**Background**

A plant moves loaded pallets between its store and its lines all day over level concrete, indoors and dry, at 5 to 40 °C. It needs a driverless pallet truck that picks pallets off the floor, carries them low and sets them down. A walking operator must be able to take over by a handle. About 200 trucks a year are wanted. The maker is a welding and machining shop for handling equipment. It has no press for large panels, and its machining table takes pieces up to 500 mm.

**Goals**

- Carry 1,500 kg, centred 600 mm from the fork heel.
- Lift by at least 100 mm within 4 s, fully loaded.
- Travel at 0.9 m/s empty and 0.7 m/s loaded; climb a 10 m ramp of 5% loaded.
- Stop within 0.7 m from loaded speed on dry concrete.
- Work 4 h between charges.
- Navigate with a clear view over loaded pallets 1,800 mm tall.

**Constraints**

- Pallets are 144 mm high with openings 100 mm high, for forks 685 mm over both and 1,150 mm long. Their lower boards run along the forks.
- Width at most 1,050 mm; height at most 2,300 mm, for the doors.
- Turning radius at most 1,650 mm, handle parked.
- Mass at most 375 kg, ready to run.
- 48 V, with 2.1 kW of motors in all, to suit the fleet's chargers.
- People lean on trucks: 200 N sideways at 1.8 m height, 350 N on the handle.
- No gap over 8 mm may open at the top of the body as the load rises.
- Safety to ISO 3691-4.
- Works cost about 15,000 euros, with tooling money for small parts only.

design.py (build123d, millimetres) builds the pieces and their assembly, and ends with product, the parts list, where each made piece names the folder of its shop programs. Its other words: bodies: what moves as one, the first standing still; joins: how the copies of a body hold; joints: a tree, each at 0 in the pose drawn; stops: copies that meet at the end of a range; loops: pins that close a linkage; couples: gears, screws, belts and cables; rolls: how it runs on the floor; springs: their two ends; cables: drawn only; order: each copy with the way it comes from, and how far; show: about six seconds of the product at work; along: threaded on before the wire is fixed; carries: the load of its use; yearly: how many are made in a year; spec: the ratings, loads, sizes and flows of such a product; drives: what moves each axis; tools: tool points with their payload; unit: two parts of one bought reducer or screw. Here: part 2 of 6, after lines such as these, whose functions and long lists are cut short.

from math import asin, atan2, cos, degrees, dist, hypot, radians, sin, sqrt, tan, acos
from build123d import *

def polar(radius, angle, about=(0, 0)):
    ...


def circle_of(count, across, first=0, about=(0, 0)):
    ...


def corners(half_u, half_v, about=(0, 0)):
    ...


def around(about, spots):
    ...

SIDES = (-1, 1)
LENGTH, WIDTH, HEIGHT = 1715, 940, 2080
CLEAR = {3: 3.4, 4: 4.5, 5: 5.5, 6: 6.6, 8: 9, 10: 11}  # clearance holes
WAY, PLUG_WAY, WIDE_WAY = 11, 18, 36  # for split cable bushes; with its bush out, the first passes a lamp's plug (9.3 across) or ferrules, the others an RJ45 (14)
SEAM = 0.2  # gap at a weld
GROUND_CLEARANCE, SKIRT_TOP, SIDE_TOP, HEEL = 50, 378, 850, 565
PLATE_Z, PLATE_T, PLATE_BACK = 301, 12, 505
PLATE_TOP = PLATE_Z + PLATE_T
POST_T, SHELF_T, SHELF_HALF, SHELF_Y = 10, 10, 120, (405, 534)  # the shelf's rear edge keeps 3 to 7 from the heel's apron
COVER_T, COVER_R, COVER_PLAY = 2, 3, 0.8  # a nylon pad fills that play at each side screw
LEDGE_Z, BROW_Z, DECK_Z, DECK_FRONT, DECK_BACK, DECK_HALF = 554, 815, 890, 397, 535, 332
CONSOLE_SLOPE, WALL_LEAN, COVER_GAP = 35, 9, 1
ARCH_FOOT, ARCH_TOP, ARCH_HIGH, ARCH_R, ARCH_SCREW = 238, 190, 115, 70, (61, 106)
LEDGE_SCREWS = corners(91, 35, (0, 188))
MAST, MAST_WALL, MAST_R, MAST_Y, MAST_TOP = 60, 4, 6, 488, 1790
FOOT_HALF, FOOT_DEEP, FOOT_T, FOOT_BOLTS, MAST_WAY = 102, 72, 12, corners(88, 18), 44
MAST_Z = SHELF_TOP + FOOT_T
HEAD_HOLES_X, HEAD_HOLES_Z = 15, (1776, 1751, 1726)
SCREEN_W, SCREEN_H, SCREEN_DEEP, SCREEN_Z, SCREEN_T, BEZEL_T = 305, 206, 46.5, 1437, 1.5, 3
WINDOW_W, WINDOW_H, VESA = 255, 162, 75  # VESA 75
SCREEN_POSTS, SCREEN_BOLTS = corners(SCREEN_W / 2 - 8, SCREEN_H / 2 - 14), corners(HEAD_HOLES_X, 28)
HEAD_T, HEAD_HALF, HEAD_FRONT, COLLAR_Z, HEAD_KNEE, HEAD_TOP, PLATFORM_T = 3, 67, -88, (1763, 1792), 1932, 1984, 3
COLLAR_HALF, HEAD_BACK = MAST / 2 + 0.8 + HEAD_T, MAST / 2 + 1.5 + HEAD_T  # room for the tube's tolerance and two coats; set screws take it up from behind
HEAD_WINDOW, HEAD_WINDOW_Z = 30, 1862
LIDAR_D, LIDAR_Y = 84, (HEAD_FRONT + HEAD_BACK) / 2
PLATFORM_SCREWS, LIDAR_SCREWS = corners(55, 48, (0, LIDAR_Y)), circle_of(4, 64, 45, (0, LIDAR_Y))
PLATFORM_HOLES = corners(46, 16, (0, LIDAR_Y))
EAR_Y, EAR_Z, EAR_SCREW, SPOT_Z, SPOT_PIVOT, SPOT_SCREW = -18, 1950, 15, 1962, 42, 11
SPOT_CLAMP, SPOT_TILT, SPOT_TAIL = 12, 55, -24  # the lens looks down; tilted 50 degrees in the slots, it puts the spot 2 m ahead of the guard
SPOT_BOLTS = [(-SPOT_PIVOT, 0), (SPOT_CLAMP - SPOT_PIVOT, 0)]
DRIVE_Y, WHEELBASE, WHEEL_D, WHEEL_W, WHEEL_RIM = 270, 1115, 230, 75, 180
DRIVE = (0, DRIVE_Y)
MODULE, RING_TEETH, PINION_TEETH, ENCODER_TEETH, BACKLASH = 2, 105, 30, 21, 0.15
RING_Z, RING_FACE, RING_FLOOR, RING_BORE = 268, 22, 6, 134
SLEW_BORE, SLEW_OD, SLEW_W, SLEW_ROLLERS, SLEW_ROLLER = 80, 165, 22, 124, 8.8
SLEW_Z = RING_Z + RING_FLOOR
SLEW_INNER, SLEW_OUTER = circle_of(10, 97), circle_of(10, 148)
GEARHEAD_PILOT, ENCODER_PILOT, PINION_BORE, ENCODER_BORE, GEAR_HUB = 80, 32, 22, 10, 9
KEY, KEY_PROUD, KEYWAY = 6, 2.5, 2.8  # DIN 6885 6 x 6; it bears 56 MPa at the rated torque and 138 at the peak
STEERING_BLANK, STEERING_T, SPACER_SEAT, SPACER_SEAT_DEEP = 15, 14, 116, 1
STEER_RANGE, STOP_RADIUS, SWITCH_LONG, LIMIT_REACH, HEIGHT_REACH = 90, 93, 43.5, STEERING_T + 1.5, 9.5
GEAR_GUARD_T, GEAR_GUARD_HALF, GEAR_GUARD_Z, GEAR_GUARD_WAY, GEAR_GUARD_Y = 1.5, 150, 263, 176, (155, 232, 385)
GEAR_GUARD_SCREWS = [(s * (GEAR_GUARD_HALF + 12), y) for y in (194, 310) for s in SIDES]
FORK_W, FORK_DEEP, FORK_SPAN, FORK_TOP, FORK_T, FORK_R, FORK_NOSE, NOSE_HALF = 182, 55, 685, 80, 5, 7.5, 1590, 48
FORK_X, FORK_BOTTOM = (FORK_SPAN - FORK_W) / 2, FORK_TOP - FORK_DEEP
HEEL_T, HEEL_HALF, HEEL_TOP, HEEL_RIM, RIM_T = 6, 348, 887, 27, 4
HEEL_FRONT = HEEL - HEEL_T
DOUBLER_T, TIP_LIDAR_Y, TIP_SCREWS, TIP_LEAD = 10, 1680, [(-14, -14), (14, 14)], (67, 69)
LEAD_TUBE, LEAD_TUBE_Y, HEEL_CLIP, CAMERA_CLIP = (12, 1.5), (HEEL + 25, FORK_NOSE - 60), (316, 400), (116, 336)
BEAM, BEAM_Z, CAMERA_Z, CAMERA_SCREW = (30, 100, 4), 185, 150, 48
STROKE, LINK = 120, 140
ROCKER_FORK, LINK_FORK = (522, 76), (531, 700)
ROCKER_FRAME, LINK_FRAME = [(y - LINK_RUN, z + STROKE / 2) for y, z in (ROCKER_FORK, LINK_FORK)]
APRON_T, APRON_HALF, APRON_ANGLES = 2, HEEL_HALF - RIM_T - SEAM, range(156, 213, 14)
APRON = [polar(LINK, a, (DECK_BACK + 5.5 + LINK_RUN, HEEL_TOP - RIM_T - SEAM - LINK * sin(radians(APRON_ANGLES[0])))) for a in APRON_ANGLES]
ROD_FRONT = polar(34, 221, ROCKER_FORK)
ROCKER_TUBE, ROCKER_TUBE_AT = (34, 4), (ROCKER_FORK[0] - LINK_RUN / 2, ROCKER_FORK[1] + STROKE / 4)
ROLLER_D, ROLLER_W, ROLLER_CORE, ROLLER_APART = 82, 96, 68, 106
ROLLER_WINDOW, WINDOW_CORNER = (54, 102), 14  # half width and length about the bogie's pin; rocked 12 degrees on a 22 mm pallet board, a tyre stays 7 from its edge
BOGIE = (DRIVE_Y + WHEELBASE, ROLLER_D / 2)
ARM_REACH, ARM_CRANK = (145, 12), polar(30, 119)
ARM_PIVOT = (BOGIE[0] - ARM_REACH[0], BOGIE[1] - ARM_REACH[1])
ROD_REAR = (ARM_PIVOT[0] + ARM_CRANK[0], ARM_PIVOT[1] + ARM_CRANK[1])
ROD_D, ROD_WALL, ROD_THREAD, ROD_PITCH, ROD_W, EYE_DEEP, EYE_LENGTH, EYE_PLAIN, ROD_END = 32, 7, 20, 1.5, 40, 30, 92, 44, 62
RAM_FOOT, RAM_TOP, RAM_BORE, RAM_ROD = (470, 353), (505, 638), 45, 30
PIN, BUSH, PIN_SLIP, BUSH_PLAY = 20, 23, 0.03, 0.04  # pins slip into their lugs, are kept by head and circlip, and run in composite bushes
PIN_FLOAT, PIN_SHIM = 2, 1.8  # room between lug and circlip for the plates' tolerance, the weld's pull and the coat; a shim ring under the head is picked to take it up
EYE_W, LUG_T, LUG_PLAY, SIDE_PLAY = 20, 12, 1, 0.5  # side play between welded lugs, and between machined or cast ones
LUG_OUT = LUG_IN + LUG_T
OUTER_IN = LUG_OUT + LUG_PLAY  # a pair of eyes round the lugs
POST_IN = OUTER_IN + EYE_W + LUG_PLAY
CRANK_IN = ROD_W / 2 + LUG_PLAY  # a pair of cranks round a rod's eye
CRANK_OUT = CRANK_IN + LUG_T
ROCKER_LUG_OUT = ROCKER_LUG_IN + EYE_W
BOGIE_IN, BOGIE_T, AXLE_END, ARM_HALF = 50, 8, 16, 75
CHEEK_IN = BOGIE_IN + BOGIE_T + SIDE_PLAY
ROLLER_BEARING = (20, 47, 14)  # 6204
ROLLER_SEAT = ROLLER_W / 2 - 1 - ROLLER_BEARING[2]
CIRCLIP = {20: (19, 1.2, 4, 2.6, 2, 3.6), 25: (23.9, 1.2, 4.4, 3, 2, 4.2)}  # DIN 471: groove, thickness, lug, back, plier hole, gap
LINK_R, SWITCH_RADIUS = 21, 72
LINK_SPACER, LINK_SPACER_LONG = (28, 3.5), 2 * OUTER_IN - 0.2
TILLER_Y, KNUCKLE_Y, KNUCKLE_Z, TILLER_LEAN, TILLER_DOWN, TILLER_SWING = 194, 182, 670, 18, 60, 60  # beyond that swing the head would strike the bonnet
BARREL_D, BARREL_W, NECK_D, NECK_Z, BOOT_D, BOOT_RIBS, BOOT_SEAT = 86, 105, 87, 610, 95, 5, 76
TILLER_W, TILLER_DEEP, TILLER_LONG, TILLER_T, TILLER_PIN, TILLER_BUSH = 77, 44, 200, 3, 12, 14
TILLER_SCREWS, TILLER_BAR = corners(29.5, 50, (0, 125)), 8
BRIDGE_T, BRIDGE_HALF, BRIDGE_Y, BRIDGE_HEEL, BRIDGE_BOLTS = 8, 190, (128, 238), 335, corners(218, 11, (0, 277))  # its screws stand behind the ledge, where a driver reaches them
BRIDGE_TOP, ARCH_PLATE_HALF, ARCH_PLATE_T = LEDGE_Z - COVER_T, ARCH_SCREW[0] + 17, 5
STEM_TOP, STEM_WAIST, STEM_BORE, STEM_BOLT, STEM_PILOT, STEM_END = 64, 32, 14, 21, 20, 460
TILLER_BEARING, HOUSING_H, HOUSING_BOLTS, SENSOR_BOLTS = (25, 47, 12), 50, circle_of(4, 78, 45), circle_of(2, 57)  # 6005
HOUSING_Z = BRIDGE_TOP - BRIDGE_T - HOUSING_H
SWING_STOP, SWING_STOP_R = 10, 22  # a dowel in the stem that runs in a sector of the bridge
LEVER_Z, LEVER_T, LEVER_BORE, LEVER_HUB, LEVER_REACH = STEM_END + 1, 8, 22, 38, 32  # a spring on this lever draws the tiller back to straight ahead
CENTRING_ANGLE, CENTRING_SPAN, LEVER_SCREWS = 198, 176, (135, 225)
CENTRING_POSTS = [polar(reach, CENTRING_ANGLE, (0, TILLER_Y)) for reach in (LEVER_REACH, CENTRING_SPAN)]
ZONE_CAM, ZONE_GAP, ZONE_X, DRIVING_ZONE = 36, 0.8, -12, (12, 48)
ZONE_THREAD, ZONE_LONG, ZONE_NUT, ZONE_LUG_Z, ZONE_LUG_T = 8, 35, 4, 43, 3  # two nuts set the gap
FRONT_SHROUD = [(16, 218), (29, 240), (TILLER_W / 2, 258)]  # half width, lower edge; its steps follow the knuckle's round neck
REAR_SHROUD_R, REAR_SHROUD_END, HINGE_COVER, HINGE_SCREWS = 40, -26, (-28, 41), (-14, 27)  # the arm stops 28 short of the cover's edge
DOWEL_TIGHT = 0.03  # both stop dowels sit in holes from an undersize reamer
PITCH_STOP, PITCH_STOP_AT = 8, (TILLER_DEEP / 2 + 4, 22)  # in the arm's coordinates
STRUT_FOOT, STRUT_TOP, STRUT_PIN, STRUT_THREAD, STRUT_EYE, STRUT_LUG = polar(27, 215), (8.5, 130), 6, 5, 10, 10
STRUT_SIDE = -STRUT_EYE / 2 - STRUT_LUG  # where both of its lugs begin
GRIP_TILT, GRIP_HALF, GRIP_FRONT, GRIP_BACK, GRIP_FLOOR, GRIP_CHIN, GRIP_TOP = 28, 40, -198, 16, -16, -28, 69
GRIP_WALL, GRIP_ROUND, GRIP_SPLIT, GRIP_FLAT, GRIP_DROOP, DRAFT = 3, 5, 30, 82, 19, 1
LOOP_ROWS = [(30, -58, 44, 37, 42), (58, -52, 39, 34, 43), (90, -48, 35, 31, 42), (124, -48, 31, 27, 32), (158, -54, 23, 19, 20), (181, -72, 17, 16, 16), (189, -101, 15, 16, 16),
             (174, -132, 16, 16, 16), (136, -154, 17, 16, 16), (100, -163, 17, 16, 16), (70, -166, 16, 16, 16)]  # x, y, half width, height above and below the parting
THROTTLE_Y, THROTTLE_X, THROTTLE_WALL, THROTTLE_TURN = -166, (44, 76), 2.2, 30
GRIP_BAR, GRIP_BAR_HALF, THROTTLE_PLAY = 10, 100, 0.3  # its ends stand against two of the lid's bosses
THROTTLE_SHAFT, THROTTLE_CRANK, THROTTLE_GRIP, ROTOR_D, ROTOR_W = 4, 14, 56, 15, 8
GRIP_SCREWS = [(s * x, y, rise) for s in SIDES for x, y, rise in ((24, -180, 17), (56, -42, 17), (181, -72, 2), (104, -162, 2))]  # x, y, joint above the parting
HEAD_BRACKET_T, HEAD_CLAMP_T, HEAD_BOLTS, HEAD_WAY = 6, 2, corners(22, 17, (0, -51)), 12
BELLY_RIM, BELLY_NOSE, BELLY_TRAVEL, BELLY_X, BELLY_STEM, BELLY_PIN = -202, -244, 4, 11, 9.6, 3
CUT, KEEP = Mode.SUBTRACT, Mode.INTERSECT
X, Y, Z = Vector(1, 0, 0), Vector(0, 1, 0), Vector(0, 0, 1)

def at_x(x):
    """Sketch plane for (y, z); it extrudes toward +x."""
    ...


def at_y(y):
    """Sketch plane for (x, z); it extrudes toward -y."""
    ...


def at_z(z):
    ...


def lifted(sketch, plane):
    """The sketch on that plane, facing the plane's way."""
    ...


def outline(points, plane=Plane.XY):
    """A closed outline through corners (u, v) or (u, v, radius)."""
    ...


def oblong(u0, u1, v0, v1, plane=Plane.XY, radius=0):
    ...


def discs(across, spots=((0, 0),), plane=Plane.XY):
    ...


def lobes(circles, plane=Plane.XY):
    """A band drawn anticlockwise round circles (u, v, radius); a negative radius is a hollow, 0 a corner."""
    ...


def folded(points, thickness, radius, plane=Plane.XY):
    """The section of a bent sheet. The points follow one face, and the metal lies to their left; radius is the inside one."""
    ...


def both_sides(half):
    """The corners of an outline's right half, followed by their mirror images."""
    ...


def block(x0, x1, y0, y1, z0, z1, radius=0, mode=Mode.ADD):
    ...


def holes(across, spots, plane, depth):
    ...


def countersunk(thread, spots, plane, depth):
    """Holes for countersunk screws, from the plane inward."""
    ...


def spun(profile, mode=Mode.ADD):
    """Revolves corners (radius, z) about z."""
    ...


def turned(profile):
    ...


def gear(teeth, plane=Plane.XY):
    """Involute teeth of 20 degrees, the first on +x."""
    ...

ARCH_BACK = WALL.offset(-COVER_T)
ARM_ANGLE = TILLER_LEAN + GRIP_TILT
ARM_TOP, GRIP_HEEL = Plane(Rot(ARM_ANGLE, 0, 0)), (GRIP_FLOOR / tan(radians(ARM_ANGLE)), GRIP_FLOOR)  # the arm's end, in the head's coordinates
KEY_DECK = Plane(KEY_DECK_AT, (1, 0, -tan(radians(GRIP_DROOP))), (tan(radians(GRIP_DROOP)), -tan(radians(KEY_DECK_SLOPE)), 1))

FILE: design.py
# ---------------------------------------------------------------- mast, screen and sensor head, about the mast's axis
def make_mast():
    with BuildPart() as mast:
        block(-MAST / 2, MAST / 2, -MAST / 2, MAST / 2, MAST_Z, MAST_TOP, MAST_R)
        inside = MAST / 2 - MAST_WALL
        block(-inside, inside, -inside, inside, MAST_Z, MAST_TOP, MAST_R - MAST_WALL, CUT)
        holes(4, [(s * HEAD_HOLES_X, z) for s in SIDES for z in HEAD_HOLES_Z], at_y(0), MAST)  # three heights for the head
        holes(4, [(x, SCREEN_Z + z) for x, z in SCREEN_BOLTS], at_y(0), MAST)
        holes(PLUG_WAY, [(0, SCREEN_Z)], at_y(0), MAST)
    return mast.part


def make_mast_foot():
    with BuildPart() as foot:
        block(-FOOT_HALF, FOOT_HALF, -FOOT_DEEP / 2, FOOT_DEEP / 2, 0, FOOT_T, 3)
        holes(MAST_WAY, [(0, 0)], Plane.XY, FOOT_T)
        holes(CLEAR[8], FOOT_BOLTS, Plane.XY, FOOT_T)
    return foot.part


def make_mast_cheek():
    with BuildPart() as cheek:
        extrude(oblong(MAST_R - MAST / 2, MAST / 2 - MAST_R, 0, 150, at_x(MAST / 2)), 8)
    return cheek.part


def make_mast_wing():
    with BuildPart() as wing:
        extrude(folded([(FOOT_HALF - 1, 0), (FOOT_HALF - 1, 22), (MAST / 2 + 9.4, 50)], 3, 6, at_y(0)), MAST / 2, both=True)
    return wing.part


def make_screen_case():
    wide, high, bend = SCREEN_W / 2, SCREEN_H / 2, 2 * SCREEN_T + 0.5
    tray = lambda half: [(-half, SCREEN_DEEP), (-half, 0), (half, 0), (half, SCREEN_DEEP)]
    with BuildPart() as case:
        extrude(folded(tray(high), SCREEN_T, SCREEN_T, at_x(0)), wide - bend, both=True)
        extrude(folded(tray(wide), SCREEN_T, SCREEN_T, at_y(0)), high - bend, both=True)
        for s in SIDES:  # the long flanges close the corners
            block(-wide, wide, *sorted((s * high, s * (high - SCREEN_T))), bend + 1, SCREEN_DEEP)
            block(*sorted((s * wide, s * (wide - SCREEN_T))), SCREEN_T + 0.45 - high, high - SCREEN_T - 0.45, bend + 1, SCREEN_DEEP)
        for across, spots in ((CLEAR[3], SCREEN_POSTS), (CLEAR[4], corners(VESA / 2, VESA / 2) + SCREEN_BOLTS), (PLUG_WAY + 0.5, [(0, 0)])):
            holes(across, spots, Plane.XY, SCREEN_T)
        holes(6, [(120, SCREEN_DEEP / 2)], at_y(high), SCREEN_T)  # reaches the panel's power key
    return case.part


def make_screen_bezel():
    with BuildPart() as bezel:
        block(-SCREEN_W / 2, SCREEN_W / 2, -SCREEN_H / 2, SCREEN_H / 2, 0, BEZEL_T, 2)
        block(-WINDOW_W / 2, WINDOW_W / 2, -WINDOW_H / 2, WINDOW_H / 2, 0, BEZEL_T, 2, CUT)
        countersunk(3, SCREEN_POSTS, at_z(BEZEL_T), BEZEL_T)
    return bezel.part


HEAD_FACE = [(HEAD_FRONT, HEAD_TOP), (HEAD_FRONT, HEAD_KNEE), (-MAST / 2 - HEAD_T, COLLAR_Z[1]), (-MAST / 2 - HEAD_T, COLLAR_Z[0])]
HEAD_FLANK = [(COLLAR_HALF, COLLAR_Z[0]), (COLLAR_HALF, COLLAR_Z[1]), (HEAD_HALF, HEAD_KNEE), (HEAD_HALF, HEAD_TOP)]
HEAD_LIP = 22


def head_wall(path, screws, collar_hole):
    """Front or back of the Y-shaped head, with the lip for the platform."""
    extrude(folded(path, HEAD_T, HEAD_T, at_x(0)), HEAD_HALF, both=True)
    extrude(outline(both_sides(HEAD_FLANK), at_y(0)), 200, both=True, mode=KEEP)
    holes(3, screws, at_z(HEAD_TOP), -HEAD_T)
    holes(collar_hole, [(s * HEAD_HOLES_X, HEAD_HOLES_Z[0]) for s in SIDES], at_y(MAST), 2 * MAST)


def make_head_front():
    (y0, z0), (y1, z1) = HEAD_FACE[1:3]
    slope = Plane((0, y0 + (y1 - y0) * (z0 - HEAD_WINDOW_Z) / (z0 - z1), HEAD_WINDOW_Z), X, (0, z1 - z0, y0 - y1))
    with BuildPart() as front:
        head_wall([(HEAD_FRONT + HEAD_LIP, HEAD_TOP), *HEAD_FACE], PLATFORM_SCREWS[::2], CLEAR[4])
        holes(HEAD_WINDOW, [(0, 0)], slope, -HEAD_T)
        holes(3, [(s * SPOT_SCREW, SPOT_Z) for s in SIDES], at_y(HEAD_FRONT), -HEAD_T)
        holes(WAY, [(0, SPOT_Z)], at_y(HEAD_FRONT), -HEAD_T)
    return front.part


def make_head_back():
    with BuildPart() as back:
        head_wall([(HEAD_BACK, COLLAR_Z[0]), (HEAD_BACK, HEAD_TOP), (HEAD_BACK - HEAD_LIP, HEAD_TOP)], PLATFORM_SCREWS[1::2], 4)
        holes(HEAD_WINDOW, [(0, HEAD_WINDOW_Z)], at_y(HEAD_BACK), HEAD_T)
    return back.part


def head_side(s):
    inset, lip = HEAD_T + SEAM / 2, HEAD_LIP + 0.5
    front = [(y + inset, z + dz) for (y, z), dz in zip(HEAD_FACE[1:], (0.6, 0.6, 0))]
    edge = [(HEAD_FRONT + inset, HEAD_TOP - inset, HEAD_T), *front, (HEAD_BACK - inset, COLLAR_Z[0]), (HEAD_BACK - inset, HEAD_TOP - inset, HEAD_T), (HEAD_BACK - lip, HEAD_TOP - inset),
            (HEAD_BACK - lip, HEAD_TOP), (HEAD_FRONT + lip, HEAD_TOP), (HEAD_FRONT + lip, HEAD_TOP - inset)]
    with BuildPart() as side:
        extrude(folded(HEAD_FLANK, HEAD_T, HEAD_T, at_y(0)), 100, both=True)
        extrude(outline(edge, at_x(0)), 100, mode=KEEP)
        holes(3, [(EAR_Y + i * EAR_SCREW, EAR_Z) for i in SIDES], at_x(HEAD_HALF), -HEAD_T)
        holes(WAY, [(EAR_Y, EAR_Z)], at_x(HEAD_HALF), -HEAD_T)
        if s < 0:
            mirror(about=Plane.YZ, mode=Mode.REPLACE)
    return side.part


def make_head_side_left():
    return head_side(-1)


def make_head_side_right():
    return head_side(1)


def make_lidar_platform():
    with BuildPart() as platform:
        block(-HEAD_HALF, HEAD_HALF, HEAD_FRONT, HEAD_BACK, 0, PLATFORM_T, 2)
        for across, spots in ((CLEAR[3], PLATFORM_SCREWS + PLATFORM_HOLES), (CLEAR[4], LIDAR_SCREWS), (24, [(0, LIDAR_Y)])):
            holes(across, spots, Plane.XY, PLATFORM_T)
    return platform.part


def make_spot_bracket():
    half, reach, top, low = 24, SPOT_PIVOT + 11, 11, -17
    with BuildPart() as bracket:
        extrude(folded([(half, -reach), (half, 0), (-half, 0), (-half, -reach)], COVER_T, COVER_T, at_z(low)), top - low)
        extrude(outline([(1, low), (1, top), (-reach, top, 10), (-reach, low, 10)], at_x(0)), half, both=True, mode=KEEP)
        holes(CLEAR[5], SPOT_BOLTS[:1], at_x(-half), 2 * half)
        with BuildSketch(at_x(0)):
            SlotArc(Edge.make_three_point_arc(*(polar(SPOT_CLAMP, -SPOT_TILT * f, SPOT_BOLTS[0]) for f in (0, 0.5, 1))), CLEAR[5])
        extrude(amount=half, both=True, mode=CUT)
        holes(CLEAR[3], [(s * SPOT_SCREW, 0) for s in SIDES], at_y(0), COVER_T)
        holes(WAY, [(0, 0)], at_y(0), COVER_T)
    return bracket.part


# ---------------------------------------------------------------- steering and traction
def make_ring_gear():
    with BuildPart() as ring:
        extrude(gear(RING_TEETH), RING_FACE)
        bore, seat = RING_BORE / 2, SLEW_OD / 2
        spun([(0, 0), (bore + 0.5, 0), (bore, 0.5), (bore, RING_FLOOR), (seat, RING_FLOOR), (seat, RING_FACE - 0.5), (seat + 0.5, RING_FACE), (0, RING_FACE)], CUT)
        holes(CLEAR[5], SLEW_OUTER, Plane.XY, RING_FLOOR)
        holes(8, [(0, STOP_RADIUS)], Plane.XY, RING_FACE)
    return ring.part


def small_gear(teeth, face, hub, bore, set_screw):
    extrude(gear(teeth, at_z(RING_FACE - face)), face)
    top = RING_FACE + GEAR_HUB
    spun([(0, RING_FACE), (hub / 2, RING_FACE), (hub / 2, top - 0.5), (hub / 2 - 0.5, top), (0, top)])
    spun([(0, 0), (bore / 2, 0), (bore / 2, top - 0.5), (bore / 2 + 0.5, top), (0, top)], CUT)
    holes(set_screw, [(0, RING_FACE + GEAR_HUB / 2)], at_x(0), hub / 2)


def make_steering_pinion():
    with BuildPart() as pinion:
        small_gear(PINION_TEETH, RING_FACE - 1, 44, PINION_BORE, 4)
        block(0, PINION_BORE / 2 + KEYWAY, -KEY / 2, KEY / 2, 0, RING_FACE + GEAR_HUB, mode=CUT)
    return pinion.part


def make_encoder_gear():
    with BuildPart() as wheel:
        small_gear(ENCODER_TEETH, 12, 26, ENCODER_BORE, 4)
    return wheel.part


def make_bearing_spacer():
    """Centres the slewing ring in the steering plate."""
    high, pilot, bore = PLATE_Z + SPACER_SEAT_DEEP - SLEW_Z - SLEW_W, SLEW_BORE / 2 - 0.02, 34
    with BuildPart() as spacer:
        spun([(bore, -6), (pilot - 0.5, -6), (pilot, -5.5), (pilot, 0), (56, 0), (56, high), (pilot, high), (pilot, high + 5.5), (pilot - 0.5, high + 6), (bore, high + 6)])
        holes(CLEAR[5], SLEW_INNER, Plane.XY, high)
    return spacer.part


def gear_guard(shut, open_end):
    """Half of the tray under the steering gears, from its end wall to its open end. Each half slides off by itself, under the heads of the steering plate's screws."""
    half, t, out = GEAR_GUARD_HALF, GEAR_GUARD_T, (1 if shut > open_end else -1)
    near, far = shut - out * (2 * t + 1), open_end + out * SEAM
    with BuildPart() as guard:
        extrude(folded(both_sides([(half + 22, PLATE_Z - t), (half, PLATE_Z - t), (half, GEAR_GUARD_Z)])[::-1], t, t, at_y(near)), near - far)
        extrude(folded([(near - out, GEAR_GUARD_Z), (shut, GEAR_GUARD_Z), (shut, PLATE_Z - 3)][::out], t, t, at_x(0)), half - 2 * t - 1, both=True)
        holes(GEAR_GUARD_WAY, [DRIVE], at_z(GEAR_GUARD_Z), t)
        if out > 0:
            block(-GEAR_GUARD_WAY / 2, GEAR_GUARD_WAY / 2, open_end, DRIVE_Y, GEAR_GUARD_Z, GEAR_GUARD_Z + t, mode=CUT)
        holes(CLEAR[5], GEAR_GUARD_SCREWS, at_z(PLATE_Z), -t)
    return guard.part


def make_front_gear_guard():
    return gear_guard(*GEAR_GUARD_Y[:2])


def make_rear_gear_guard():
    return gear_guard(*GEAR_GUARD_Y[:0:-1])


# ---------------------------------------------------------------- fork frame, one weldment
def make_fork():
    half, flat, (pivot, _), (bogie, _) = FORK_W / 2, FORK_W / 2 - FORK_T - FORK_R, ARM_PIVOT, BOGIE
    under, (wide, long), cut = FORK_TOP - FORK_T, ROLLER_WINDOW, WINDOW_CORNER
    window = [(wide - cut, bogie - long, 5), (wide, bogie - long + cut, 5), (wide, bogie + long - cut, 5), (wide - cut, bogie + long, 5)]
    with BuildPart() as fork:
        extrude(folded([(half, FORK_BOTTOM), (half, FORK_TOP), (-half, FORK_TOP), (-half, FORK_BOTTOM)], FORK_T, FORK_R, at_y(FORK_NOSE)), FORK_NOSE - HEEL)
        extrude(outline(both_sides([(flat, FORK_NOSE), (flat, FORK_NOSE + 5), (half, FORK_NOSE + 5), (half, FORK_NOSE + 25, 30), (NOSE_HALF, LENGTH, 14)]), at_z(under)), FORK_T)
        extrude(outline(both_sides(window), at_z(under)), FORK_T, mode=CUT)  # the rollers rise into it
        block(-45, 45, pivot - 140, pivot - 30, under, FORK_TOP, 12, CUT)  # reaches the rod's tommy holes and lock nut
        block(-9, 9, pivot + 8, pivot + 28, under, FORK_TOP, 3, CUT)
        holes(6, [(s * 67, pivot) for s in SIDES], at_z(under), FORK_T)
        for s in SIDES:
            block(s * 41 - 14, s * 41 + 14, pivot - 16, pivot + 16, under, FORK_TOP, 4, CUT)
        holes(34, [ARM_PIVOT], at_x(-half), FORK_W)
        countersunk(3, [(x, TIP_LIDAR_Y + y) for x, y in TIP_SCREWS], at_z(FORK_TOP), FORK_T)
    return fork.part


def make_fork_nose():
    half, low = FORK_W / 2 - 1, FORK_BOTTOM + 5
    with BuildPart() as nose:
        extrude(folded(both_sides([(half, FORK_NOSE + SEAM), (half, FORK_NOSE + 25), (NOSE_HALF - 1, LENGTH - 1)]), 4, 10, at_z(low)), FORK_TOP - FORK_T - low)
        extrude(oblong(-26, 26, low + 7, low + 27, at_y(LENGTH), 3), 6, mode=CUT)  # the tip lidar looks through it
    return nose.part


def make_fork_doubler():  # runs from the heel wall past the rollers, and holds the stress at the fork's root to 80 MPa
    (y, z), low, top = ARM_PIVOT, FORK_BOTTOM + 4, FORK_TOP - FORK_T - FORK_R - 0.5
    with BuildPart() as doubler:
        extrude(outline([(HEEL - y, low - z), (270, low - z, 5), (270, top - z, 5), (HEEL - y, top - z)], at_x(0)), DOUBLER_T)
        extrude(lobes([(-50, low - z + 1, 0), (0, 0, 17), (50, low - z + 1, 0), (0, 25, 0)], at_x(0)), DOUBLER_T)
        holes(PIN, [(0, 0)], at_x(0), DOUBLER_T)
    return doubler.part


def make_lead_tube():  # keeps a tip lidar's lead off the rod, the arm and the pallet
    across, wall = LEAD_TUBE
    with BuildPart() as tube:
        extrude(discs(across), LEAD_TUBE_Y[1] - LEAD_TUBE_Y[0])
        holes(across - 2 * wall, [(0, 0)], Plane.XY, LENGTH)
    return tube.part


def make_heel_wall():
    top, slant = HEEL_TOP, HEEL_HALF - DECK_HALF + 2
    rod_way = [(FORK_X - 21, FORK_BOTTOM), (FORK_X - 21, FORK_TOP - 8, 14), (FORK_X + 21, FORK_TOP - 8, 14), (FORK_X + 21, FORK_BOTTOM)]  # at 1,500 kg its corners bear 170 MPa
    with BuildPart() as wall:
        extrude(outline(both_sides([(FORK_X - FORK_W / 2 - 30, GROUND_CLEARANCE, 10), (FORK_X - FORK_W / 2 - 8, FORK_BOTTOM, 10), *rod_way, (HEEL_HALF, FORK_BOTTOM),
                                    (HEEL_HALF, top - slant, 2 * RIM_T), (HEEL_HALF - slant, top, 2 * RIM_T)]), at_y(0)), HEEL_T)
        holes(WAY, [(s * (FORK_X + TIP_LEAD[0]), TIP_LEAD[1]) for s in SIDES], at_y(0), HEEL_T)  # ways for the tip lidars' leads
        extrude(oblong(-36, 36, CAMERA_Z - 12, CAMERA_Z + 12, at_y(0), 6), HEEL_T, mode=CUT)  # the pallet camera looks through it
        screws = [CAMERA_CLIP, *((s * x, z) for s in SIDES for x, z in ((CAMERA_SCREW, CAMERA_Z), HEEL_CLIP))]
        countersunk(4, [(x, -z) for x, z in screws], Plane((0, 0, 0), X, Y), HEEL_T)
    return wall.part


def make_heel_rim():  # its legs close the apron's ends
    slant, deep, low = HEEL_HALF - DECK_HALF + 2, HEEL_RIM - HEEL_T, APRON[-1][1]
    with BuildPart() as rim:
        extrude(folded(both_sides([(HEEL_HALF, low), (HEEL_HALF, HEEL_TOP - slant - 6), (HEEL_HALF - slant - 6, HEEL_TOP)]), RIM_T, RIM_T, at_y(0)), 2 * deep)
        extrude(outline([(0, low), (0, HEEL_TOP), (-deep, HEEL_TOP), (-deep, HEEL_TOP - 30), *around((-HEEL_FRONT, 0), APRON[1:])], at_x(0)), HEEL_HALF, both=True, mode=KEEP)
        holes(10, [(s * 250, -deep / 2) for s in SIDES], at_z(HEEL_TOP), -RIM_T)
    return rim.part


def make_heel_apron():
    (y0, z0), (y1, z1) = APRON[:2]
    facet = Plane((0, y0, z0), X, (0, z1 - z0, y0 - y1))
    with BuildPart() as apron:
        extrude(folded(APRON, APRON_T, APRON_T, at_x(0)), APRON_HALF, both=True)
        for s in SIDES:
            extrude(outline([(s * (APRON_HALF - 22.5), 0), (s * APRON_HALF, 0), (s * APRON_HALF, -23.6)], facet), -APRON_T, mode=CUT)
    return apron.part


def make_heel_beam():
    deep, high, wall = BEAM
    with BuildPart() as beam:
        extrude(oblong(-deep / 2, deep / 2, -high / 2, high / 2, at_x(0), 2 * wall), FORK_X - ROCKER_LUG_OUT - SEAM, both=True)
        extrude(oblong(wall - deep / 2, deep / 2 - wall, wall - high / 2, high / 2 - wall, at_x(0), wall), FORK_X, both=True, mode=CUT)
    return beam.part


def make_heel_pad():  # backs the wall between a fork's flange and the rocker lug
    with BuildPart() as pad:
        extrude(oblong(ROCKER_LUG_OUT, FORK_W / 2, FORK_BOTTOM + 4, BEAM_Z, at_y(0)), EYE_W / 2, both=True)
        extrude(oblong(0, TIP_LEAD[0] + 8, TIP_LEAD[1] - 8, TIP_LEAD[1] + 8, at_y(0), 7), EYE_W / 2, both=True, mode=CUT)
    return pad.part


def make_heel_rib():  # wraps round the beam, which takes its moment out to the forks
    (deep, high, _), low, front = BEAM, BEAM_Z - 14, HEEL_FRONT - BEAM[0] - 16
    with BuildPart() as rib:
        extrude(lobes([(front + 12, low + 12, 12), (HEEL_FRONT, low, 0), (HEEL_FRONT, LINK_FORK[1] + 35, 0), (*LINK_FORK, 23), (*RAM_TOP, 23), (front - 7, RAM_TOP[1] - 58, -20), (front + 12, BEAM_Z + high + 20, 12)], at_x(0)), LUG_T)
        extrude(oblong(HEEL_FRONT - deep, HEEL, BEAM_Z - SEAM, BEAM_Z + high + SEAM, at_x(0)), LUG_T, mode=CUT)
        holes(PIN, [LINK_FORK, RAM_TOP], at_x(0), LUG_T)
    return rib.part


def make_rocker_lug():  # a wide throat sweeps round the rod's pin into its foot, which is welded flush with the pad down to the fork's lower edge
    top, low, foot, eye, throat = BEAM_Z + BEAM[1] + 5, FORK_BOTTOM + 4, HEEL_FRONT - EYE_W, 19, 15
    with BuildPart() as lug:
        extrude(lobes([(HEEL_FRONT, low, 0), (HEEL_FRONT, top, 0), (HEEL_FRONT - BEAM[0] - 1, top, 0), (HEEL_FRONT - BEAM[0] - 61, 160, -60), (*ROCKER_FORK, eye),
                       (foot - throat, ROCKER_FORK[1] - eye - throat, -throat), (foot, low, 0)], at_x(0)), EYE_W)
        holes(BUSH, [ROCKER_FORK], at_x(0), EYE_W)
    return lug.part


# ---------------------------------------------------------------- lift linkage
def make_rocker_plate():
    with BuildPart() as plate:
        extrude(lobes([(*ROCKER_FRAME, 22), (*ROD_FRONT, 18), (*ROCKER_FORK, 21), (*ROCKER_TUBE_AT, 30)], at_x(0)), LUG_T)
        for across, spots in ((PIN, [ROCKER_FRAME, ROCKER_FORK, ROD_FRONT]), (ROCKER_TUBE[0] + 0.4, [ROCKER_TUBE_AT])):
            holes(across, spots, at_x(0), LUG_T)
    return plate.part


def make_rocker_tube():
    across, wall = ROCKER_TUBE
    with BuildPart() as tube:
        extrude(discs(across, plane=at_x(0)), FORK_X + CRANK_OUT + 6, both=True)
        holes(across - 2 * wall, [(0, 0)], at_x(-WIDTH / 2), WIDTH)
    return tube.part


def make_upper_link():
    with BuildPart() as link:
        extrude(lobes([(0, 0, LINK_R), (LINK, 0, LINK_R)], at_x(0)), EYE_W)
        holes(BUSH, [(0, 0), (LINK, 0)], at_x(0), EYE_W)
    return link.part


def make_link_spacer():  # on the post pin, between the upper links; it keeps the right one within reach of the height switches
    (across, wall), half, lead = LINK_SPACER, LINK_SPACER_LONG / 2, 1
    with BuildPart() as spacer:
        spun(end_to_end([(across / 2 - wall, -half), (across / 2 - lead, -half), (across / 2, lead - half)]))
    return spacer.part


ROD_TUBE, ROD_TAPPED, TOMMY_HOLE, TOMMY_AT = dist(ROD_FRONT, ROD_REAR) - 2 * ROD_END, 42, 6, 52
EYE_SHOULDER = EYE_DEEP / 2 + 1


def make_push_rod():
    """A turnbuckle, right-hand in front and left-hand behind. Turned in place with a tommy bar, it levels its fork."""
    with BuildPart() as rod:
        extrude(discs(ROD_D), ROD_TUBE)
        holes(ROD_D - 2 * ROD_WALL, [(0, 0)], Plane.XY, ROD_TUBE)
        holes(ROD_THREAD, [(0, 0)], Plane.XY, ROD_TAPPED)
        holes(ROD_THREAD, [(0, 0)], at_z(ROD_TUBE), -ROD_TAPPED)
        for plane in (at_x(-ROD_D), at_y(ROD_D)):
            holes(TOMMY_HOLE, [(0, ROD_TUBE - TOMMY_AT)], plane, 2 * ROD_D)
    return rod.part


def make_rod_eye():
    shank, half = ROD_THREAD / 2, EYE_DEEP / 2
    with BuildPart() as eye:
        block(-ROD_W / 2, ROD_W / 2, -half, half, -half, EYE_SHOULDER)
        spun([(0, EYE_SHOULDER), (shank + 1.5, EYE_SHOULDER), (shank, EYE_SHOULDER + 1.5), (shank, EYE_LENGTH - 1.5), (shank - 1.5, EYE_LENGTH), (0, EYE_LENGTH)])
        holes(BUSH, [(0, 0)], at_x(-ROD_W), 2 * ROD_W)
    return eye.part


def make_left_hand_rod_eye():
    return make_rod_eye()


def roller_arm_casting():
    """The arm without its bores. The cross bar takes the rod's thrust out to the bushes."""
    cheek = CHEEK_IN + LUG_T
    extrude(outline([(6, -15, 2), (46, -12, 4), (46, 26, 4), (6, 26, 2)], at_x(0)), cheek, both=True)
    block(-CRANK_IN, CRANK_IN, -20, 12, -20, 30, mode=CUT)
    for s in SIDES:
        extrude(discs(34, plane=at_x(s * CRANK_IN)), s * (ARM_HALF - CRANK_IN))
        extrude(lobes([(0, 0, 17), (27, 8, 17), (2, 24, 18), (*ARM_CRANK, EYE_DEEP / 2)], at_x(s * CRANK_IN)), s * LUG_T)
        extrude(lobes([(0, 0, 17), (*ARM_REACH, 18), (40, 4, 22)], at_x(s * CHEEK_IN)), s * LUG_T)


def make_roller_arm():
    with BuildPart() as arm:
        roller_arm_casting()
        for across, spot in ((BUSH, (0, 0)), (PIN, ARM_REACH), (PIN, ARM_CRANK)):
            holes(across, [spot], at_x(-ARM_HALF), 2 * ARM_HALF)
    return arm.part


def make_bogie_plate():
    axles = [(s * ROLLER_APART / 2, 0) for s in SIDES]
    with BuildPart() as plate:
        extrude(lobes([(*axles[0], 17), (0, 0, 23), (*axles[1], 17), (0, 0, 23)], at_x(0)), BOGIE_T)
        holes(AXLE_END, axles, at_x(0), BOGIE_T)
        holes(BUSH, [(0, 0)], at_x(0), BOGIE_T)
    return plate.part


def end_to_end(half):
    """A turned profile that is alike at both ends."""
    return [*half, *((p[0], -p[1], *p[2:]) for p in half[::-1])]

def make_roller_axle():
    seat, end, out = ROLLER_BEARING[0] / 2 + 0.005, AXLE_END / 2 + 0.02, BOGIE_IN + BOGIE_T - 0.3
    with BuildPart() as axle:
        spun(end_to_end([(0, -out), (end - 0.5, -out), (end, 0.5 - out), (end, -BOGIE_IN), (seat - 0.5, -BOGIE_IN), (seat, 0.5 - BOGIE_IN), (seat, -ROLLER_SEAT), (12.5, -ROLLER_SEAT)]))
    return axle.part


def pin(across, grip, head=3):
    """Headed pin with a circlip groove; the head bears at z = 0, the shank points to -z."""
    (groove, clip, *_), r, seat = CIRCLIP[across], (across - PIN_SLIP) / 2, -grip - PIN_FLOAT
    end = seat - 3
    with BuildPart() as piece:
        spun([(0, head), (across / 2 + 2, head), (across / 2 + 2.5, head - 0.5), (across / 2 + 2.5, 0), (r, 0), (r, seat), (groove / 2, seat), (groove / 2, seat - 0.1 - clip),
              (r, seat - 0.1 - clip), (r, end + 0.6), (r - 0.6, end), (0, end)])
    return piece.part


PINS = {"Link pin": (PIN, 2 * LUG_OUT), "Heel pin": (PIN, 2 * ROCKER_LUG_OUT), "Rib pin": (PIN, 2 * (OUTER_IN + EYE_W)), "Post pin": (PIN, 2 * (POST_IN + POST_T)), "Rod pin": (PIN, 2 * CRANK_OUT),
        "Arm pin": (PIN, FORK_W - 2 * FORK_T), "Bogie pin": (PIN, 2 * (CHEEK_IN + LUG_T))}


def make_link_pin():
    return pin(*PINS["Link pin"])


def make_heel_pin():
    return pin(*PINS["Heel pin"])


def make_rib_pin():
    return pin(*PINS["Rib pin"])


def make_post_pin():
    return pin(*PINS["Post pin"])


def make_rod_pin():
    return pin(*PINS["Rod pin"])


def make_arm_pin():
    return pin(*PINS["Arm pin"])


def make_bogie_pin():  # its low head stays behind the arm's thrust boss, and so passes the fork's doubler
    return pin(*PINS["Bogie pin"], head=1.5)


# ---------------------------------------------------------------- tiller
def make_tiller_bridge():
    foot, root = PLATE_TOP + BRIDGE_T, ARCH_BACK.origin.Y + (BRIDGE_TOP - BRIDGE_T - ARCH_BACK.origin.Z) * tan(radians(WALL_LEAN))
    with BuildPart() as bridge:
        extrude(folded(both_sides([(BRIDGE_HALF + 50, foot), (BRIDGE_HALF, foot), (BRIDGE_HALF, BRIDGE_TOP)]), BRIDGE_T, 1.5 * BRIDGE_T, at_y(BRIDGE_HEEL)), BRIDGE_HEEL - BRIDGE_Y[0])
        extrude(outline([(BRIDGE_Y[1], BRIDGE_TOP), (BRIDGE_Y[1], foot + 110, 20), (BRIDGE_HEEL, foot + 24), (BRIDGE_HEEL, BRIDGE_TOP)], at_x(0)), BRIDGE_HALF, both=True, mode=CUT)
        block(-ARCH_PLATE_HALF, ARCH_PLATE_HALF, BRIDGE_Y[1], root, BRIDGE_TOP - BRIDGE_T, BRIDGE_TOP)
        holes(CLEAR[8], BRIDGE_BOLTS, at_z(PLATE_TOP), BRIDGE_T)
        for across, spots in ((STEM_WAIST + 2, [(0, TILLER_Y)]), (5, LEDGE_SCREWS)):
            holes(across, spots, at_z(BRIDGE_TOP), -BRIDGE_T)
        flank = polar(SWING_STOP / 2, TILLER_SWING)
        with BuildSketch(Plane((0, TILLER_Y, BRIDGE_TOP))):
            add(outline(both_sides([(1, -2 * STEM_TOP), polar(STEM_TOP, TILLER_SWING - 90, flank), flank])))
            Circle(SWING_STOP_R + SWING_STOP / 2 + 1, mode=KEEP)
        extrude(amount=-BRIDGE_T, mode=CUT)
        countersunk(5, [(x, TILLER_Y + y) for x, y in HOUSING_BOLTS], at_z(BRIDGE_TOP), BRIDGE_T)
    return bridge.part


def make_arch_plate():  # welded to the bridge; the arched insert is screwed to it
    with BuildPart() as plate:
        block(-ARCH_PLATE_HALF, ARCH_PLATE_HALF, -14, ARCH_SCREW[1] + 18, -ARCH_PLATE_T, 0, 3)
        holes(4, [(s * ARCH_SCREW[0], ARCH_SCREW[1]) for s in SIDES], Plane.XY, -ARCH_PLATE_T)
    return plate.part


def make_tiller_housing():
    seat, wide, top = TILLER_BEARING[1] / 2 - 0.01, TILLER_BEARING[2], HOUSING_H
    with BuildPart() as housing:
        spun([(seat + 0.5, 0), (33.5, 0), (34, 0.5), (34, top - 10), (46, top - 10), (46, top - 0.5), (45.5, top), (seat + 0.5, top), (seat, top - 0.5), (seat, top - wide), (seat - 2.5, top - wide),
              (seat - 2.5, wide), (seat, wide), (seat, 0.5)])
        holes(5, HOUSING_BOLTS, at_z(top), -10)
        holes(3, SENSOR_BOLTS, Plane.XY, 10)
    return housing.part


def make_tiller_stem():
    journal, (groove, clip, *_), shoulder, head = TILLER_BEARING[0] / 2 + 0.005, CIRCLIP[25], HOUSING_Z + HOUSING_H, BRIDGE_TOP + 1
    pilot, low, seat, step = STEM_PILOT / 2 - 0.025, HOUSING_Z - clip - 0.1, LEVER_BORE / 2 - 0.02, LEVER_Z + LEVER_T
    with BuildPart() as stem:
        spun([(STEM_BORE / 2, STEM_END), (seat - 0.5, STEM_END), (seat, STEM_END + 0.5), (seat, step), (journal - 0.5, step), (journal, step + 0.5),
              (journal, low), (groove / 2, low), (groove / 2, HOUSING_Z), (journal, HOUSING_Z), (journal, shoulder),
              (STEM_WAIST / 2, shoulder), (STEM_WAIST / 2, head), (STEM_TOP / 2, head), (STEM_TOP / 2, NECK_Z - 0.5), (STEM_TOP / 2 - 0.5, NECK_Z), (pilot, NECK_Z), (pilot, NECK_Z + 3.5), (pilot - 0.5, NECK_Z + 4), (STEM_BORE / 2, NECK_Z + 4)])
        holes(6, [(s * STEM_BOLT, 0) for s in SIDES], at_z(NECK_Z), -16)
        holes(SWING_STOP - DOWEL_TIGHT, [(0, -SWING_STOP_R)], at_z(head), NECK_Z - head)
    return stem.part


def make_centring_lever():
    with BuildPart() as lever:
        extrude(lobes([(0, 0, LEVER_HUB / 2), (LEVER_REACH, 0, 7)]), LEVER_T)
        holes(LEVER_BORE, [(0, 0)], Plane.XY, LEVER_T)
        holes(STRUT_THREAD, [(LEVER_REACH, 0)], Plane.XY, LEVER_T)
        for angle in LEVER_SCREWS:
            holes(4, [(0, LEVER_T / 2)], Plane.YZ.rotated((0, 0, angle)), LEVER_HUB / 2)
    return lever.part


def make_spring_lug():  # welded to the bridge's left leg
    leg = BRIDGE_T - BRIDGE_HALF
    with BuildPart() as lug:
        extrude(lobes([(leg, BRIDGE_Y[0], 0), (*CENTRING_POSTS[1], 7), (leg, BRIDGE_Y[0] + 26, 0)]), LEVER_T)
        holes(STRUT_THREAD, CENTRING_POSTS[1:], Plane.XY, LEVER_T)
    return lug.part


STEM_IN_KNUCKLE = (0, TILLER_Y - KNUCKLE_Y)
KNUCKLE_BOLTS = [(s * STEM_BOLT, STEM_IN_KNUCKLE[1]) for s in SIDES]
KNUCKLE_STOP = polar(hypot(*PITCH_STOP_AT), degrees(atan2(PITCH_STOP_AT[1], PITCH_STOP_AT[0])) + TILLER_LEAN)
KNUCKLE_LOW, KNUCKLE_SEAT, KNUCKLE_HEEL = NECK_Z - KNUCKLE_Z, -51, (24, -22)
SHOULDER_Y, SHOULDER_RUN_OUT = (-10, 36), (30, -50)  # under and behind the barrel, a shoulder roots each cheek in the neck
HINGE_SEATS = [Plane((0, *polar(BARREL_D / 2 + COVER_T, angle)), X, (0, *polar(1, angle))) for angle in HINGE_SCREWS]
HINGE_HOLES = [(s * (BARREL_W + TILLER_W + 2 * SIDE_PLAY) / 4, 0) for s in SIDES]  # in the middle of each cheek's rim


def knuckle_casting():
    """The knuckle without its bores; the pitch axis is x."""
    room = BARREL_D / 2 + 0.6
    extrude(discs(NECK_D, [STEM_IN_KNUCKLE], at_z(KNUCKLE_LOW)), KNUCKLE_HEEL[1] - KNUCKLE_LOW)
    extrude(outline(both_sides([SHOULDER_RUN_OUT, (BARREL_W / 2, -BARREL_D / 2), (BARREL_W / 2, KNUCKLE_HEEL[1])]), at_y(SHOULDER_Y[1])), SHOULDER_Y[1] - SHOULDER_Y[0])
    extrude(discs(2 * room, plane=at_x(0)), TILLER_W / 2 + SIDE_PLAY, both=True, mode=CUT)
    extrude(oblong(KNUCKLE_HEEL[0], BARREL_D / 2, -room, KNUCKLE_HEEL[1], at_x(0)), 28, both=True)
    for s in SIDES:
        extrude(discs(BARREL_D, plane=at_x(s * BARREL_W / 2)), -s * (BARREL_W - TILLER_W - 2 * SIDE_PLAY) / 2)
    holes(12, KNUCKLE_BOLTS, at_z(KNUCKLE_SEAT), 30)


def make_tiller_knuckle():
    with BuildPart() as knuckle:
        knuckle_casting()
        for across, spot in ((TILLER_BUSH, (0, 0)), (PITCH_STOP - DOWEL_TIGHT, KNUCKLE_STOP)):
            holes(across, [spot], at_x(-BARREL_W / 2), BARREL_W)
        holes(11, [STRUT_FOOT], at_x(TILLER_W / 2), BARREL_W)  # reaches the gas spring's screw
        holes(STEM_PILOT, [STEM_IN_KNUCKLE], at_z(KNUCKLE_LOW), 25)
        holes(CLEAR[6], KNUCKLE_BOLTS, at_z(KNUCKLE_LOW), 12)
        for seat in HINGE_SEATS:
            holes(3, HINGE_HOLES, seat, -COVER_T - 8)
    return knuckle.part


def make_strut_foot():  # welded to the knuckle's heel; it is also the cam that the zone sensor reads
    (y, z), (first, last), hub = KNUCKLE_HEEL, (90 + TILLER_LEAN + pitch for pitch in DRIVING_ZONE), 14
    with BuildPart() as lug:
        extrude(lobes([(y, z, 0), (0, 0, hub), (*STRUT_FOOT, 7), (-8, -26, 6), (y, z - 10, 0)], at_x(0)), STRUT_LUG)
        with BuildSketch(at_x(0)):
            Circle(ZONE_CAM)
            Polygon((0, 0), polar(2 * ZONE_CAM, first), polar(2 * ZONE_CAM, last), align=None, mode=KEEP)
        extrude(amount=STRUT_LUG)
        holes(TILLER_PIN + 2, [(0, 0)], at_x(0), STRUT_LUG)
        holes(STRUT_THREAD, [STRUT_FOOT], at_x(0), STRUT_LUG)
    return lug.part


def make_strut_lug():
    back = TILLER_DEEP / 2 - TILLER_T - STRUT_TOP[0]
    with BuildPart() as lug:
        extrude(lobes([(back, -14, 0), (back, 14, 0), (0, 0, 9)], at_x(0)), STRUT_LUG)
        holes(STRUT_THREAD, [(0, 0)], at_x(0), STRUT_LUG)
    return lug.part


def make_tiller_arm():
    """A channel, open to the front. Its web rests on the stop pin; its tails meet that pin when it is down."""
    half, deep, web = TILLER_W / 2, TILLER_DEEP / 2, 16
    stop, angle = hypot(*PITCH_STOP_AT), degrees(atan2(PITCH_STOP_AT[1], PITCH_STOP_AT[0])) - TILLER_DOWN
    tail = [polar(PITCH_STOP / 2, angle - 90, polar(r, angle)) for r in (stop + 4, deep)]
    flat = deep - 2 * TILLER_T
    with BuildPart() as arm:
        extrude(folded([(half, -deep), (half, deep), (-half, deep), (-half, -deep)], TILLER_T, TILLER_T, at_z(web)), TILLER_LONG - web)
        for s in SIDES:
            root = [(-deep, web), (-deep, -deep - 5, deep - 1), (*polar(stop + 5, angle - 28), 6), (*tail[0], 1), (*tail[1], 2), (flat - 1, web - 4, 2), (flat - 1, web)]
            extrude(outline(root, at_x(s * half)), -s * TILLER_T)
        holes(TILLER_PIN, [(0, 0)], at_x(-half), TILLER_W)
        holes(11, [STRUT_TOP], at_x(half), -TILLER_T)  # reaches the gas spring's screw
        extrude(oblong(STRUT_SIDE - 1.5, STRUT_SIDE + STRUT_LUG + 1.5, 0, sqrt(ZONE_CAM**2 - (deep - TILLER_T) ** 2) + 2, at_y(deep), 2), TILLER_T, mode=CUT)  # the cam passes here, under the shroud
    return arm.part


def make_zone_lug():  # welded to the arm's web
    web, half = TILLER_DEEP / 2 - TILLER_T, 7.5
    with BuildPart() as lug:
        extrude(lobes([(0, 0, half), (half, web, 0), (-half, web, 0)]), ZONE_LUG_T)
        holes(ZONE_THREAD + 0.4, [(0, 0)], Plane.XY, ZONE_LUG_T)
    return lug.part


def make_tiller_bar():  # carries the cover's threads
    with BuildPart() as bar:
        block(-6, 6, 0, TILLER_BAR, -60, 60)
        holes(3, [(0, s * 50) for s in SIDES], at_y(0), -TILLER_BAR)
    return bar.part


def make_tiller_cover():
    low = sqrt((BARREL_D / 2) ** 2 - (TILLER_DEEP / 2 + COVER_T) ** 2) + 2.5
    with BuildPart() as cover:
        extrude(oblong(-TILLER_W / 2, TILLER_W / 2, low, TILLER_LONG - 13, at_y(0), 1), COVER_T)
        holes(CLEAR[3], TILLER_SCREWS, at_y(0), COVER_T)
    return cover.part


SHROUD_TOP = 90 + degrees(asin(TILLER_DEEP / (BARREL_D - 2 * COVER_T)))
SHROUD_STEPS = [(half, end - TILLER_LEAN) for half, end in FRONT_SHROUD]
REAR_SHROUD = (REAR_SHROUD_END - TILLER_LEAN, degrees(acos(TILLER_DEEP / 2 / REAR_SHROUD_R)))


def rolled(inner, first, last):
    """The section of a cover that is rolled about the pitch axis."""
    with BuildSketch() as sketch:
        Circle(inner + COVER_T)
        Circle(inner, mode=CUT)
        Polygon((0, 0), *(polar(2 * inner, angle) for angle in (first, (first + last) / 2, last)), align=None, mode=KEEP)
    return lifted(sketch, at_x(0))


def make_tiller_shroud():
    """The barrel's front. It turns with the arm and slides into the knuckle."""
    inner, last = BARREL_D / 2 - COVER_T, SHROUD_STEPS[-1][1]
    with BuildPart() as shroud:
        extrude(rolled(inner, SHROUD_TOP, last), TILLER_W / 2, both=True)
        for half, end in SHROUD_STEPS[:-1]:
            extrude(outline([(0, 0), polar(BARREL_D, end), polar(BARREL_D, last + 1)], at_x(0)), half, both=True, mode=CUT)
    return shroud.part


def make_rear_shroud():  # welded to the arm's web; it keeps fingers from the stop pin
    with BuildPart() as shroud:
        extrude(rolled(REAR_SHROUD_R, *REAR_SHROUD), TILLER_W / 2, both=True)
    return shroud.part


def make_hinge_cover():  # screwed to the rims of the knuckle's cheeks
    with BuildPart() as cover:
        extrude(rolled(BARREL_D / 2, *HINGE_COVER), BARREL_W / 2, both=True)
        for seat in HINGE_SEATS:
            holes(CLEAR[3], HINGE_HOLES, seat, -2 * COVER_T)
    return cover.part


def make_tiller_pin():  # tight in the arm, with f7 journals; the bushes go over these last
    tight, journal, step, half = TILLER_PIN / 2 + 0.018, TILLER_PIN / 2 - 0.012, TILLER_W / 2 + SIDE_PLAY / 2, BARREL_W / 2 - 0.5
    with BuildPart() as piece:
        spun(end_to_end([(0, -half), (journal - 0.8, -half), (journal, 0.8 - half), (journal, -step), (tight, -step)]))
    return piece.part


def make_head_bracket():  # welded into the arm's end; the head is screwed to its tongue
    half, end = TILLER_W / 2 - TILLER_T - SEAM / 2, polar(TILLER_DEEP / 2 - 2 * TILLER_T - 0.5, ARM_ANGLE)
    with BuildPart() as bracket:
        extrude(folded([end, GRIP_HEEL, (HEAD_BOLTS[0][1] - 12, GRIP_FLOOR)], HEAD_BRACKET_T, HEAD_BRACKET_T, at_x(0)), half, both=True)
        holes(5, HEAD_BOLTS, at_z(GRIP_FLOOR), -HEAD_BRACKET_T)
        holes(PLUG_WAY, [(HEAD_WAY, 0)], ARM_TOP, -HEAD_BRACKET_T)
    return bracket.part


def make_head_clamp():  # spreads the screws' pull over the shell's floor
    (x, front), (_, back) = HEAD_BOLTS[:2]
    with BuildPart() as clamp:
        block(x - 8, 8 - x, front - 9, back + 9, 0, HEAD_CLAMP_T, 5)
        holes(CLEAR[5], HEAD_BOLTS, Plane.XY, HEAD_CLAMP_T)
    return clamp.part


def parting(x):
    return GRIP_SPLIT - max(0, abs(x) - GRIP_FLAT) * tan(radians(GRIP_DROOP))


def drafted(u, z, way):
    """A corner at height z on a wall that passes the parting at u and leans that way as it rises."""
    return u + way * (z - GRIP_SPLIT) * tan(radians(DRAFT)), z


def grip_side(up):
    """The room above (1) or below (-1) the parting."""
    return extrude(outline(both_sides([(GRIP_FLAT, GRIP_SPLIT), (300, parting(300)), (300, 200 * up)]), at_y(0)), 300, both=True, mode=Mode.PRIVATE)


def grip_form(up, inset):
    """The outer form of the upper (1) or lower (-1) shell, or so far inside it. It runs on past the parting, and points to -y."""
    spots, past = [Vector(row[:2]) for row in LOOP_ROWS], GRIP_SPLIT - 52 * up
    path = Edge.make_spline(spots, [X, (-1, -0.1, 0)])
    front, back = (lambda z: drafted(GRIP_FRONT, z, up)), (lambda z: drafted(GRIP_BACK, z, -up))
    crest = ([(*front(59), 10), (-150, GRIP_TOP, 200), (-40, GRIP_TOP, 40), (*back(42), 12)] if up > 0 else
             [(*front(GRIP_CHIN), 8), (-170, GRIP_CHIN, 60), (-85, GRIP_FLOOR, 60), (*GRIP_HEEL, 6), (*polar(GRIP_BACK / cos(radians(ARM_ANGLE)) - 0.3, ARM_ANGLE), 6)])
    with BuildPart() as middle:
        extrude(offset(outline([back(past), front(past), *crest], at_x(0)), -inset, kind=Kind.INTERSECTION, mode=Mode.PRIVATE), GRIP_HALF + 2, both=True)
        extrude(outline(both_sides([drafted(GRIP_HALF - inset, z, -up) for z in (-40, 90)]), at_y(0)), 220, both=True, mode=KEEP)
        fillet([e for face in middle.faces().filter_by(lambda f: abs(f.normal_at().X) > 0.9) for e in face.edges() if (e.center().Z - past) * up > inset + 1], GRIP_ROUND - inset)
    sections = []
    for spot, (_, _, wide, *high) in zip(spots, LOOP_ROWS):  # upright ovals, widest on the parting
        side = Z.cross(path.tangent_at(path.param_at_point(spot)))
        oval = [(spot + side * (wide - inset) * c, (high[up < 0] - inset) * s) for c, s in circle_of(12, 2, -90 * up)]
        sections.append(Face(Wire(Edge.make_spline([p + Z * (parting(p.X) + z) for p, z in oval], periodic=True))))
    with BuildPart() as form:
        loft(sections)
        extrude(outline([(0, -40), *(drafted(THROTTLE_X[1] + 1 + inset, z, up) for z in (-40, 80)), (0, 80)], at_y(-130)), 70, mode=CUT)  # the throttle turns here
        if up > 0:
            extrude(oblong(-34 - inset / 2, 36 + inset / 2, -40, 60, KEY_DECK.offset(-inset), 10), 30, taper=-35, mode=CUT)
        mirror(about=Plane.YZ)
        add(middle.part)
    return form.part


def boss(bore, outside, long):
    """A drafted tube that grows from z = 0 toward the wall it stands on."""
    lean = abs(long) * tan(radians(DRAFT / 2))
    return turned([(bore / 2, 0), (outside / 2, 0), (outside / 2 + lean, long), (bore / 2 - lean, long)])


def grip_wall(up, bosses):
    """The hollow shell with its bosses, and its half of each bore on the parting."""
    add(grip_form(up, 0))
    add(grip_form(up, GRIP_WALL) - bosses, mode=CUT)
    add(grip_side(up), mode=KEEP)
    extrude(discs(GRIP_BAR, [(THROTTLE_Y, GRIP_SPLIT)], at_x(0)), GRIP_BAR_HALF, both=True, mode=CUT)
    (near, rise), pin = polar(THROTTLE_CRANK, THROTTLE_TURN), THROTTLE_SHAFT / 2
    fore, aft = near - pin - 1, THROTTLE_CRANK + pin + 1
    way = [(fore - 0.3, -up), (aft + 0.3, -up), (aft, up * (rise + pin), pin), (fore, up * (rise + pin), pin)]
    extrude(outline(way, Plane((0, THROTTLE_Y, GRIP_SPLIT), Y, X)), GRIP_HALF + 1, both=True, mode=CUT)  # the throttles' shaft swings here, and stops at its ends
    holes(BELLY_STEM + 0.6, BELLY_STEMS, at_y(GRIP_FRONT + GRIP_WALL + 1), GRIP_WALL + 2)


GRIP_JOINTS = [Pos(x, y, parting(x) + rise) for x, y, rise in GRIP_SCREWS]
